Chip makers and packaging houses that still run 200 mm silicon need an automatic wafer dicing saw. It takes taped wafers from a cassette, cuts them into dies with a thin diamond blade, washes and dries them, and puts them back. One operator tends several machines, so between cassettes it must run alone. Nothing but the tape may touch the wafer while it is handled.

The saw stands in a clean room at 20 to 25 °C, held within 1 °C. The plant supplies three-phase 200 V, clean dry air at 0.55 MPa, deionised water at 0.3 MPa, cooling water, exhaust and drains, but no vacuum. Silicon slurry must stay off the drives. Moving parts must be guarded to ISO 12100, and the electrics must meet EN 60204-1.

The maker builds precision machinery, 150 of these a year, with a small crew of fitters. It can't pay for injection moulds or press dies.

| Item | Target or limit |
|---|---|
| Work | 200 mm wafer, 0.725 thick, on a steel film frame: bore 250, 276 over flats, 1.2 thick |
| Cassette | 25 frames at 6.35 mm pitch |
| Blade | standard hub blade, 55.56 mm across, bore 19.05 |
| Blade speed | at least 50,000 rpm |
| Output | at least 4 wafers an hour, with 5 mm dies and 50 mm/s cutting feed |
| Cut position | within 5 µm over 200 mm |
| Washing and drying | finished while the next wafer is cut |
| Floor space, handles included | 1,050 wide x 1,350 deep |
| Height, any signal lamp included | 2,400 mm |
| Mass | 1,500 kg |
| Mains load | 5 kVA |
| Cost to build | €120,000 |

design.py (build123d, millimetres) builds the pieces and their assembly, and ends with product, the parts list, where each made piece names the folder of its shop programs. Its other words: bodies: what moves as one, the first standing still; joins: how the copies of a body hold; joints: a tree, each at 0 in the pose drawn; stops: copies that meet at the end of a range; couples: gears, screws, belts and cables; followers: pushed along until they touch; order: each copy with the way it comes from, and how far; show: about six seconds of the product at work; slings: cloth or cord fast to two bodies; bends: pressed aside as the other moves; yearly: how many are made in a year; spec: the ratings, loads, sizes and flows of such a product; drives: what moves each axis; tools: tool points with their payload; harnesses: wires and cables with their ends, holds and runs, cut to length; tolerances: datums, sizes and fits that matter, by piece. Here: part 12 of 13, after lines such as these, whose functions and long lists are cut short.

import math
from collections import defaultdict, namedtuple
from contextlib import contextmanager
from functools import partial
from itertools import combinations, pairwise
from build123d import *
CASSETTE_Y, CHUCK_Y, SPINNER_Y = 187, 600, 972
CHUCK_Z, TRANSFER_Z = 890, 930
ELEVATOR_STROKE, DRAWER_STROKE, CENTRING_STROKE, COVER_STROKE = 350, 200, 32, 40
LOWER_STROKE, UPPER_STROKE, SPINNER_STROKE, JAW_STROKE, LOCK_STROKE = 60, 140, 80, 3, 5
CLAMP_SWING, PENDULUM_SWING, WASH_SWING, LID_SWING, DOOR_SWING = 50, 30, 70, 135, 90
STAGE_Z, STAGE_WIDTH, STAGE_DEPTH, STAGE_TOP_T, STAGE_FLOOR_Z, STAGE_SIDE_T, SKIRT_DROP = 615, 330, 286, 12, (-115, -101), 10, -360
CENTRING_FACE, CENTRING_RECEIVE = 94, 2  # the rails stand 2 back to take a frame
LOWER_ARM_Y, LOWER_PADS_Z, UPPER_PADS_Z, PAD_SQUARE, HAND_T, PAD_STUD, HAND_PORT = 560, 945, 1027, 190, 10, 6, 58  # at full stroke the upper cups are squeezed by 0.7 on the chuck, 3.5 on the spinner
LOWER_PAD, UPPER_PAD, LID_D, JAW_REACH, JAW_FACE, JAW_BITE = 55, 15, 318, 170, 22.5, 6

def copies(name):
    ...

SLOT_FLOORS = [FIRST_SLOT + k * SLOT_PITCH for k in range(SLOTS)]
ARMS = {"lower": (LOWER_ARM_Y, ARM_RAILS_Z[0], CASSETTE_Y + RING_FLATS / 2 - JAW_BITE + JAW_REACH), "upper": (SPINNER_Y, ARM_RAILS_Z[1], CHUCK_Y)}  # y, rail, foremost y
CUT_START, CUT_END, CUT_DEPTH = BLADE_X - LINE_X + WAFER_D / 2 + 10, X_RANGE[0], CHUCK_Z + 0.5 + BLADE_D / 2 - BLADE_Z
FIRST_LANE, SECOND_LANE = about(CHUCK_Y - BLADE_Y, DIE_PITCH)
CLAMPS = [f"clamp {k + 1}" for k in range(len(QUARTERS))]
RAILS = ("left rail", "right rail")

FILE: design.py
CYCLE = [
    (0.3, dict.fromkeys(CLAMPS, -CLAMP_SWING)),
    (1.0, {"x axis": CUT_START, "y axis": FIRST_LANE, "elevator": TRANSFER_Z - STAGE_Z - SLOT_FLOORS[1], "lower lift": TRANSFER_Z - LOWER_PADS_Z - JAW_FACE - 0.5, "spinner lift": -SPINNER_STROKE}),
    (0.4, {"z axis": CUT_DEPTH, "lower arm": ARMS["lower"][2] - LOWER_ARM_Y, "upper lift": -UPPER_STROKE, **dict.fromkeys(RAILS, CENTRING_RECEIVE)}),
    (0.8, {"x axis": CUT_END, "wash arm": WASH_SWING, "spinner": 720}),
    (0.3, {"z axis": 0, "lower arm": 0, "spinner": 990}),
    (0.7, {"x axis": CUT_START, "y axis": SECOND_LANE, "theta": 90, "lower lift": 0, "wash arm": 0, "spinner": 1620}),
    (0.2, {"z axis": CUT_DEPTH, "spinner": 1800, **dict.fromkeys(RAILS, 0)}),
    (0.8, {"x axis": CUT_END, "upper lift": 0}),
    (0.2, {"z axis": 0}),
    (1.0, {"x axis": 0, "y axis": 0, "theta": 0, "spinner lift": 0, "upper arm": CHUCK_Y - SPINNER_Y, **dict.fromkeys(RAILS, CENTRING_STROKE)}),
    (0.6, {"elevator": 0, "upper arm": 0, **dict.fromkeys((*CLAMPS, *RAILS), 0)}),
]
SHOW, spun = [], 0
for seconds, move in CYCLE:
    spun += round(1800 * seconds)
    SHOW.append({"move": {**move, "spindle": spun}, "seconds": seconds})

if __name__ == "__main__":
    assembly = Compound(children=[
        *copies("Port seal"),  # Port seal
        *copies("Table seal"),  # Table seal
        *copies("Spigot seal"),  # Spigot seal
        *copies("Clamp air seal"),  # Clamp air seal
        *copies("Hose fitting"),  # Hose fitting
        *copies("Air fitting"),  # Air fitting
        *copies("Tie mount"),  # Tie mount
        *copies("Nut plate"),  # Nut plate
        *copies("Parallel pin"),  # Parallel pin
        *copies("Magnetic catch"),  # Magnetic catch
        *copies("Striker"),  # Striker
        *copies("Earth tab"),  # Earth tab
        *copies("Left sill"),  # Left sill
        *copies("Cross sill"),  # Cross sill
        *copies("Right sill"),  # Right sill
        *copies("Short sill"),  # Short sill
        *copies("Bay front sill"),  # Bay front sill
        *copies("Corner post"),  # Corner post
        *copies("Right bay post"),  # Right bay post
        *copies("Cabinet post"),  # Cabinet post
        *copies("Left rail"),  # Left rail
        *copies("Right rail"),  # Right rail
        *copies("Window rail"),  # Window rail
        *copies("Console jamb"),  # Console jamb
        *copies("Cross rail"),  # Cross rail
        *copies("Front tray rail"),  # Front tray rail
        *copies("Corner hanger"),  # Corner hanger
        *copies("Bay stub"),  # Bay stub
        *copies("Bay top plate"),  # Bay top plate
        *copies("Foot block"),  # Foot block
        *copies("Drip tray"),  # Drip tray
        *copies("Base pad"),  # Base pad
        *copies("Spinner leg"),  # Spinner leg
        *copies("Panel lug"),  # Panel lug
        *copies("Console hinge bar"),  # Console hinge bar
        *copies("Levelling foot"),  # Levelling foot
        *copies("Castor"),  # Castor
        *copies("Large guide block"),  # Large guide block
        *copies("Small guide block"),  # Small guide block
        *copies("Motor mount"),  # Motor mount
        *copies("Stepper mount"),  # Stepper mount
        *copies("Nut bracket"),  # Nut bracket
        *copies("Tail block"),  # Tail block
        *copies("Tail bearing outer"),  # Tail bearing outer
        *copies("Tail bearing inner"),  # Tail bearing inner
        *copies("Support housing"),  # Support housing
        *copies("Support inner ring"),  # Support inner ring
        *copies("Servo coupling"),  # Servo coupling
        *copies("Stepper coupling"),  # Stepper coupling
        *copies("End buffer"),  # End buffer
        *copies("Home sensor"),  # Home sensor
        *copies("Servo case"),  # Servo case
        *copies("Servo shaft"),  # Servo shaft
        *copies("Stepper case"),  # Stepper case
        *copies("Stepper shaft"),  # Stepper shaft
        *copies("Braked stepper case"),  # Braked stepper case
        *copies("Braked stepper shaft"),  # Braked stepper shaft
        *copies("Vane actuator case"),  # Vane actuator case
        *copies("Vane actuator shaft"),  # Vane actuator shaft
        *copies("Base"),  # Base
        *copies("X rail"),  # X rail
        *copies("X screw"),  # X screw
        *copies("X nut"),  # X nut
        *copies("X table"),  # X table
        *copies("X stop"),  # X stop
        *copies("X bumper"),  # X bumper
        *copies("X chain fixed run"),  # X chain fixed run
        *copies("X chain"),  # X chain
        *copies("X chain bracket"),  # X chain bracket
        *copies("Drain pan"),  # Drain pan
        *copies("Pan end wall"),  # Pan end wall
        *copies("Pan curb"),  # Pan curb
        *copies("Pan tab"),  # Pan tab
        *copies("Drain stub"),  # Drain stub
        *copies("Drain pipe"),  # Drain pipe
        *copies("Portal"),  # Portal
        *copies("Portal dowel"),  # Portal dowel
        *copies("Left X bellows"),  # Left X bellows
        *copies("Right X bellows"),  # Right X bellows
        *copies("Cap screw M12x50"),  # Cap screw M12x50
        *copies("Cap screw M5x20"),  # Cap screw M5x20
        *copies("Cap screw M3x10"),  # Cap screw M3x10
        *copies("Cap screw M4x16"),  # Cap screw M4x16
        *copies("Cap screw M6x25"),  # Cap screw M6x25
        *copies("Cap screw M5x25"),  # Cap screw M5x25
        *copies("Cap screw M4x12"),  # Cap screw M4x12
        *copies("Button screw M4x8"),  # Button screw M4x8
        *copies("Cap screw M5x12"),  # Cap screw M5x12
        *copies("Button screw M4x6"),  # Button screw M4x6
        *copies("Theta motor case"),  # Theta motor case
        *copies("Theta motor rotor"),  # Theta motor rotor
        *copies("Theta hub"),  # Theta hub
        *copies("Rotary union rotor"),  # Rotary union rotor
        *copies("Rotary union housing"),  # Rotary union housing
        *copies("Cover stand"),  # Cover stand
        *copies("Water cover"),  # Water cover
        *copies("Water collar"),  # Water collar
        *copies("Table base"),  # Table base
        *copies("Chuck body"),  # Chuck body
        *copies("Porous plate"),  # Porous plate
        *copies("Clamp arm"),  # Clamp arm
        *copies("Clamp finger"),  # Clamp finger
        *copies("Sensor base"),  # Sensor base
        *copies("Sensor grommet"),  # Sensor grommet
        *copies("Height sensor"),  # Height sensor
        *copies("Sensor lid"),  # Sensor lid
        *copies("Film frame"),  # Film frame
        *copies("Dicing tape"),  # Dicing tape
        *copies("Wafer"),  # Wafer
        *copies("Button screw M3x6"),  # Button screw M3x6
        *copies("Cap screw M3x16"),  # Cap screw M3x16
        *copies("Cap screw M4x20"),  # Cap screw M4x20
        *copies("Chamber wall"),  # Chamber wall
        *copies("Chamber side wall"),  # Chamber side wall
        *copies("Air curtain"),  # Air curtain
        *copies("Spindle tunnel"),  # Spindle tunnel
        *copies("Tunnel end"),  # Tunnel end
        *copies("Chamber roof"),  # Chamber roof
        *copies("Bellows stop"),  # Bellows stop
        *copies("Mist baffle"),  # Mist baffle
        *copies("Mist ring"),  # Mist ring
        *copies("Exhaust duct"),  # Exhaust duct
        *copies("Y rail"),  # Y rail
        *copies("Y screw"),  # Y screw
        *copies("Ball nut"),  # Ball nut
        *copies("Y carriage"),  # Y carriage
        *copies("Y shield"),  # Y shield
        *copies("Shield grommet"),  # Shield grommet
        *copies("Y chain fixed run"),  # Y chain fixed run
        *copies("Y chain"),  # Y chain
        *copies("Y chain bracket"),  # Y chain bracket
        *copies("Y scale"),  # Y scale
        *copies("Y scale head"),  # Y scale head
        *copies("Front Y bellows"),  # Front Y bellows
        *copies("Rear Y bellows"),  # Rear Y bellows
        *copies("Z rail"),  # Z rail
        *copies("Z screw"),  # Z screw
        *copies("Z nut"),  # Z nut
        *copies("Z nut bracket"),  # Z nut bracket
        *copies("Z slide"),  # Z slide
        *copies("Z motor riser"),  # Z motor riser
        *copies("Cap screw M6x65"),  # Cap screw M6x65
        *copies("Spindle housing"),  # Spindle housing
        *copies("Stator jacket"),  # Stator jacket
        *copies("Jacket seal"),  # Jacket seal
        *copies("Nose seal"),  # Nose seal
        *copies("Shaft lock cylinder"),  # Shaft lock cylinder
        *copies("Shaft lock pin"),  # Shaft lock pin
        *copies("Drilling plug"),  # Drilling plug
        *copies("Front air bearing"),  # Front air bearing
        *copies("Rear air bearing"),  # Rear air bearing
        *copies("Thrust spacer"),  # Thrust spacer
        *copies("Thrust air bearing"),  # Thrust air bearing
        *copies("Spindle shaft"),  # Spindle shaft
        *copies("Spindle motor rotor"),  # Spindle motor rotor
        *copies("Spindle motor stator"),  # Spindle motor stator
        *copies("Nose cap"),  # Nose cap
        *copies("Tail cap"),  # Tail cap
        *copies("Spindle gland"),  # Spindle gland
        *copies("Shaft brush"),  # Shaft brush
        *copies("Blade mount"),  # Blade mount
        *copies("Mount bolt"),  # Mount bolt
        *copies("Hub blade"),  # Hub blade
        *copies("Blade nut"),  # Blade nut
        *copies("Insulating film"),  # Insulating film
        *copies("Insulating washer"),  # Insulating washer
        *copies("Spindle bracket"),  # Spindle bracket
        *copies("Spindle dowel"),  # Spindle dowel
        *copies("Microscope holder"),  # Microscope holder
        *copies("Microscope"),  # Microscope
        *copies("Microscope cover"),  # Microscope cover
        *copies("Cover back plate"),  # Cover back plate
        *copies("Cover left block"),  # Cover left block
        *copies("Cover top block"),  # Cover top block
        *copies("Detector body"),  # Detector body
        *copies("Detector light guide"),  # Detector light guide
        *copies("Detector knob"),  # Detector knob
        *copies("Spray block"),  # Spray block
        *copies("Spray nozzle"),  # Spray nozzle
        *copies("Water fitting"),  # Water fitting
        *copies("Cover cylinder case"),  # Cover cylinder case
        *copies("Cover cylinder rod"),  # Cover cylinder rod
        *copies("Cooler arm"),  # Cooler arm
        *copies("Cooler block"),  # Cooler block
        *copies("Cooler nozzle"),  # Cooler nozzle
        *copies("Rear cooler nozzle"),  # Rear cooler nozzle
        *copies("Nozzle plug"),  # Nozzle plug
        *copies("Splash plate"),  # Splash plate
        *copies("Spinner cylinder case"),  # Spinner cylinder case
        *copies("Spinner cylinder rod"),  # Spinner cylinder rod
        *copies("Spinner lift plate"),  # Spinner lift plate
        *copies("Spinner quill"),  # Spinner quill
        *copies("Quill bush"),  # Quill bush
        *copies("Spinner motor plate"),  # Spinner motor plate
        *copies("Spinner motor case"),  # Spinner motor case
        *copies("Spinner motor shaft"),  # Spinner motor shaft
        *copies("Spinner coupling"),  # Spinner coupling
        *copies("Quill seal"),  # Quill seal
        *copies("Vacuum seal"),  # Vacuum seal
        *copies("Vacuum ring"),  # Vacuum ring
        *copies("Spinner bearing outer"),  # Spinner bearing outer
        *copies("Spinner bearing inner"),  # Spinner bearing inner
        *copies("Spinner spacer"),  # Spinner spacer
        *copies("Spinner shaft"),  # Spinner shaft
        *copies("Spinner lock nut"),  # Spinner lock nut
        *copies("Spinner shelf"),  # Spinner shelf
        *copies("Bowl floor"),  # Bowl floor
        *copies("Bowl wall"),  # Bowl wall
        *copies("Bowl outlet"),  # Bowl outlet
        *copies("Bowl baffle"),  # Bowl baffle
        *copies("Bowl drain"),  # Bowl drain
        *copies("Hose clip"),  # Hose clip
        *copies("Drying nozzle"),  # Drying nozzle
        *copies("Spinner deck"),  # Spinner deck
        *copies("Lid seal"),  # Lid seal
        *copies("Spinner base"),  # Spinner base
        *copies("Spinner table"),  # Spinner table
        *copies("Pendulum clamp"),  # Pendulum clamp
        *copies("Pendulum pin"),  # Pendulum pin
        *copies("Wash guide"),  # Wash guide
        *copies("Wash motor bracket"),  # Wash motor bracket
        *copies("Wash motor case"),  # Wash motor case
        *copies("Wash motor shaft"),  # Wash motor shaft
        *copies("Wash pivot"),  # Wash pivot
        *copies("Compression nut"),  # Compression nut
        *copies("Wash nozzle arm"),  # Wash nozzle arm
        *copies("Wash nozzle"),  # Wash nozzle
        *copies("Elevator column"),  # Elevator column
        *copies("Elevator rail"),  # Elevator rail
        *copies("Elevator screw"),  # Elevator screw
        *copies("Elevator carriage"),  # Elevator carriage
        *copies("Elevator arm"),  # Elevator arm
        *copies("Bay wall"),  # Bay wall
        *copies("Stage floor"),  # Stage floor
        *copies("Stage skirt"),  # Stage skirt
        *copies("Stage side"),  # Stage side
        *copies("Stage top"),  # Stage top
        *copies("Drawer tray"),  # Drawer tray
        *copies("Drawer front"),  # Drawer front
        *copies("Cassette guide"),  # Cassette guide
        *copies("Cassette side"),  # Cassette side
        *copies("Cassette bottom"),  # Cassette bottom
        *copies("Cassette top"),  # Cassette top
        *copies("Cassette stop rod"),  # Cassette stop rod
        *copies("Cassette handle"),  # Cassette handle
        *copies("Carrying handle"),  # Carrying handle
        *copies("Frame retainer"),  # Frame retainer
        *copies("Framed wafer"),  # Framed wafer
        *copies("Cap screw M8x25"),  # Cap screw M8x25
        *copies("Centring shelf"),  # Centring shelf
        *copies("Sensor beam"),  # Sensor beam
        *copies("Frame sensor"),  # Frame sensor
        *copies("Centring cylinder case"),  # Centring cylinder case
        *copies("Centring cylinder rod"),  # Centring cylinder rod
        *copies("Centring carrier"),  # Centring carrier
        *copies("Centring rail"),  # Centring rail
        *copies("Partition"),  # Partition
        *copies("Arm base plate"),  # Arm base plate
        *copies("Arm rail"),  # Arm rail
        *copies("Rail stop"),  # Rail stop
        *copies("Drive pulley"),  # Drive pulley
        *copies("Idler pulley"),  # Idler pulley
        *copies("Idler stud"),  # Idler stud
        *copies("Arm belt"),  # Arm belt
        *copies("Belt clamp"),  # Belt clamp
        *copies("Lower carriage"),  # Lower carriage
        *copies("Lower lift case"),  # Lower lift case
        *copies("Lower lift rod"),  # Lower lift rod
        *copies("Lower arm plate"),  # Lower arm plate
        *copies("Long suction pad"),  # Long suction pad
        *copies("Jaw cylinder case"),  # Jaw cylinder case
        *copies("Jaw cylinder rod"),  # Jaw cylinder rod
        *copies("Fixed jaw"),  # Fixed jaw
        *copies("Moving jaw"),  # Moving jaw
        *copies("Upper carriage"),  # Upper carriage
        *copies("Upper lift case"),  # Upper lift case
        *copies("Upper lift rod"),  # Upper lift rod
        *copies("Upper arm plate"),  # Upper arm plate
        *copies("Spinner lid"),  # Spinner lid
        *copies("Short suction pad"),  # Short suction pad
        *copies("Vacuum cover"),  # Vacuum cover
        *copies("Arm chain fixed run"),  # Arm chain fixed run
        *copies("Arm chain"),  # Arm chain
        *copies("Chain shelf"),  # Chain shelf
        *copies("Lower chain bracket"),  # Lower chain bracket
        *copies("Upper chain bracket"),  # Upper chain bracket
        *copies("Arm cover"),  # Arm cover
        *copies("Electrical tray"),  # Electrical tray
        *copies("Wide tray grommet"),  # Wide tray grommet
        *copies("Narrow tray grommet"),  # Narrow tray grommet
        *copies("Mains tray grommet"),  # Mains tray grommet
        *copies("Computer"),  # Computer
        *copies("Spindle inverter"),  # Spindle inverter
        *copies("Servo amplifier"),  # Servo amplifier
        *copies("Stepper driver"),  # Stepper driver
        *copies("Power supply"),  # Power supply
        *copies("Mains filter"),  # Mains filter
        *copies("Top-hat rail"),  # Top-hat rail
        *copies("Contactor"),  # Contactor
        *copies("Safety relay"),  # Safety relay
        *copies("Drive breaker"),  # Drive breaker
        *copies("Supply breaker"),  # Supply breaker
        *copies("Circuit protector"),  # Circuit protector
        *copies("Mains terminals"),  # Mains terminals
        *copies("Fibre amplifier"),  # Fibre amplifier
        *copies("Front duct"),  # Front duct
        *copies("Rear duct"),  # Rear duct
        *copies("IO board"),  # IO board
        *copies("Board spacer"),  # Board spacer
        *copies("Main breaker"),  # Main breaker
        *copies("Fan plate"),  # Fan plate
        *copies("Fan"),  # Fan
        *copies("Transformer"),  # Transformer
        *copies("Leak sensor"),  # Leak sensor
        *copies("Fluid panel"),  # Fluid panel
        *copies("Filter regulator"),  # Filter regulator
        *copies("Valve manifold"),  # Valve manifold
        *copies("Lock-out valve"),  # Lock-out valve
        *copies("Wash pump"),  # Wash pump
        *copies("Ejector manifold"),  # Ejector manifold
        *copies("Water flow controller"),  # Water flow controller
        *copies("Coolant flow switch"),  # Coolant flow switch
        *copies("Utility plate"),  # Utility plate
        *copies("Supply bulkhead"),  # Supply bulkhead
        *copies("Coolant bulkhead"),  # Coolant bulkhead
        *copies("Mains gland"),  # Mains gland
        *copies("Hinge fixed leaf"),  # Hinge fixed leaf
        *copies("Hinge moving leaf"),  # Hinge moving leaf
        *copies("Corner hinge fixed leaf"),  # Corner hinge fixed leaf
        *copies("Screw cup"),  # Screw cup
        *copies("Bay front panel"),  # Bay front panel
        *copies("Bay right panel"),  # Bay right panel
        *copies("Bay left panel"),  # Bay left panel
        *copies("Cabinet front panel"),  # Cabinet front panel
        *copies("Service recess"),  # Service recess
        *copies("Service recess cheek"),  # Service recess cheek
        *copies("Service flap"),  # Service flap
        *copies("Flap mat"),  # Flap mat
        *copies("Key switch box"),  # Key switch box
        *copies("Blade case holder"),  # Blade case holder
        *copies("Air gun coupler"),  # Air gun coupler
        *copies("Deck"),  # Deck
        *copies("Post cover"),  # Post cover
        *copies("Window track"),  # Window track
        *copies("Window jamb"),  # Window jamb
        *copies("Fixed window"),  # Fixed window
        *copies("Sliding window"),  # Sliding window
        *copies("Window seal"),  # Window seal
        *copies("Window lock"),  # Window lock
        *copies("Lock tongue"),  # Lock tongue
        *copies("Finger pull"),  # Finger pull
        *copies("Right lower panel"),  # Right lower panel
        *copies("Recessed pull"),  # Recessed pull
        *copies("Left lower panel"),  # Left lower panel
        *copies("Rear lower panel"),  # Rear lower panel
        *copies("Left upper panel"),  # Left upper panel
        *copies("Rear upper panel"),  # Rear upper panel
        *copies("Right upper panel"),  # Right upper panel
        *copies("Vent louvre"),  # Vent louvre
        *copies("Breaker pocket"),  # Breaker pocket
        *copies("Breaker handle base"),  # Breaker handle base
        *copies("Breaker handle"),  # Breaker handle
        *copies("Top front wall"),  # Top front wall
        *copies("Roof"),  # Roof
        *copies("Tower pole"),  # Tower pole
        *copies("Green lamp"),  # Green lamp
        *copies("Amber lamp"),  # Amber lamp
        *copies("Red lamp"),  # Red lamp
        *copies("Front trim"),  # Front trim
        *copies("Left trim"),  # Left trim
        *copies("Right trim"),  # Right trim
        *copies("Left glazing post"),  # Left glazing post
        *copies("Right glazing post"),  # Right glazing post
        *copies("Head rail"),  # Head rail
        *copies("Left pane"),  # Left pane
        *copies("Right pane"),  # Right pane
        *copies("Top pane"),  # Top pane
        *copies("Roof pane"),  # Roof pane
        *copies("Hinge backing bar"),  # Hinge backing bar
        *copies("Cassette door"),  # Cassette door
        *copies("Door stile"),  # Door stile
        *copies("Door handle"),  # Door handle
        *copies("Door switch"),  # Door switch
        *copies("Button screw M4x12"),  # Button screw M4x12
        *copies("Rear hinge bar"),  # Rear hinge bar
        *copies("Side band"),  # Side band
        *copies("Panel switch"),  # Panel switch
        *copies("Side door"),  # Side door
        *copies("Guard switch"),  # Guard switch
        *copies("Console shell"),  # Console shell
        *copies("Console cheek"),  # Console cheek
        *copies("Data recess"),  # Data recess
        *copies("Data recess cheek"),  # Data recess cheek
        *copies("Data flap"),  # Data flap
        *copies("Data port"),  # Data port
        *copies("Screen bezel"),  # Screen bezel
        *copies("Touch screen"),  # Touch screen
        *copies("Emergency stop body"),  # Emergency stop body
        *copies("Emergency stop button"),  # Emergency stop button
        *copies("Emergency stop nut"),  # Emergency stop nut
    ])

product = {
    "name": "Automatic wafer dicing saw",
    "yearly": 150,
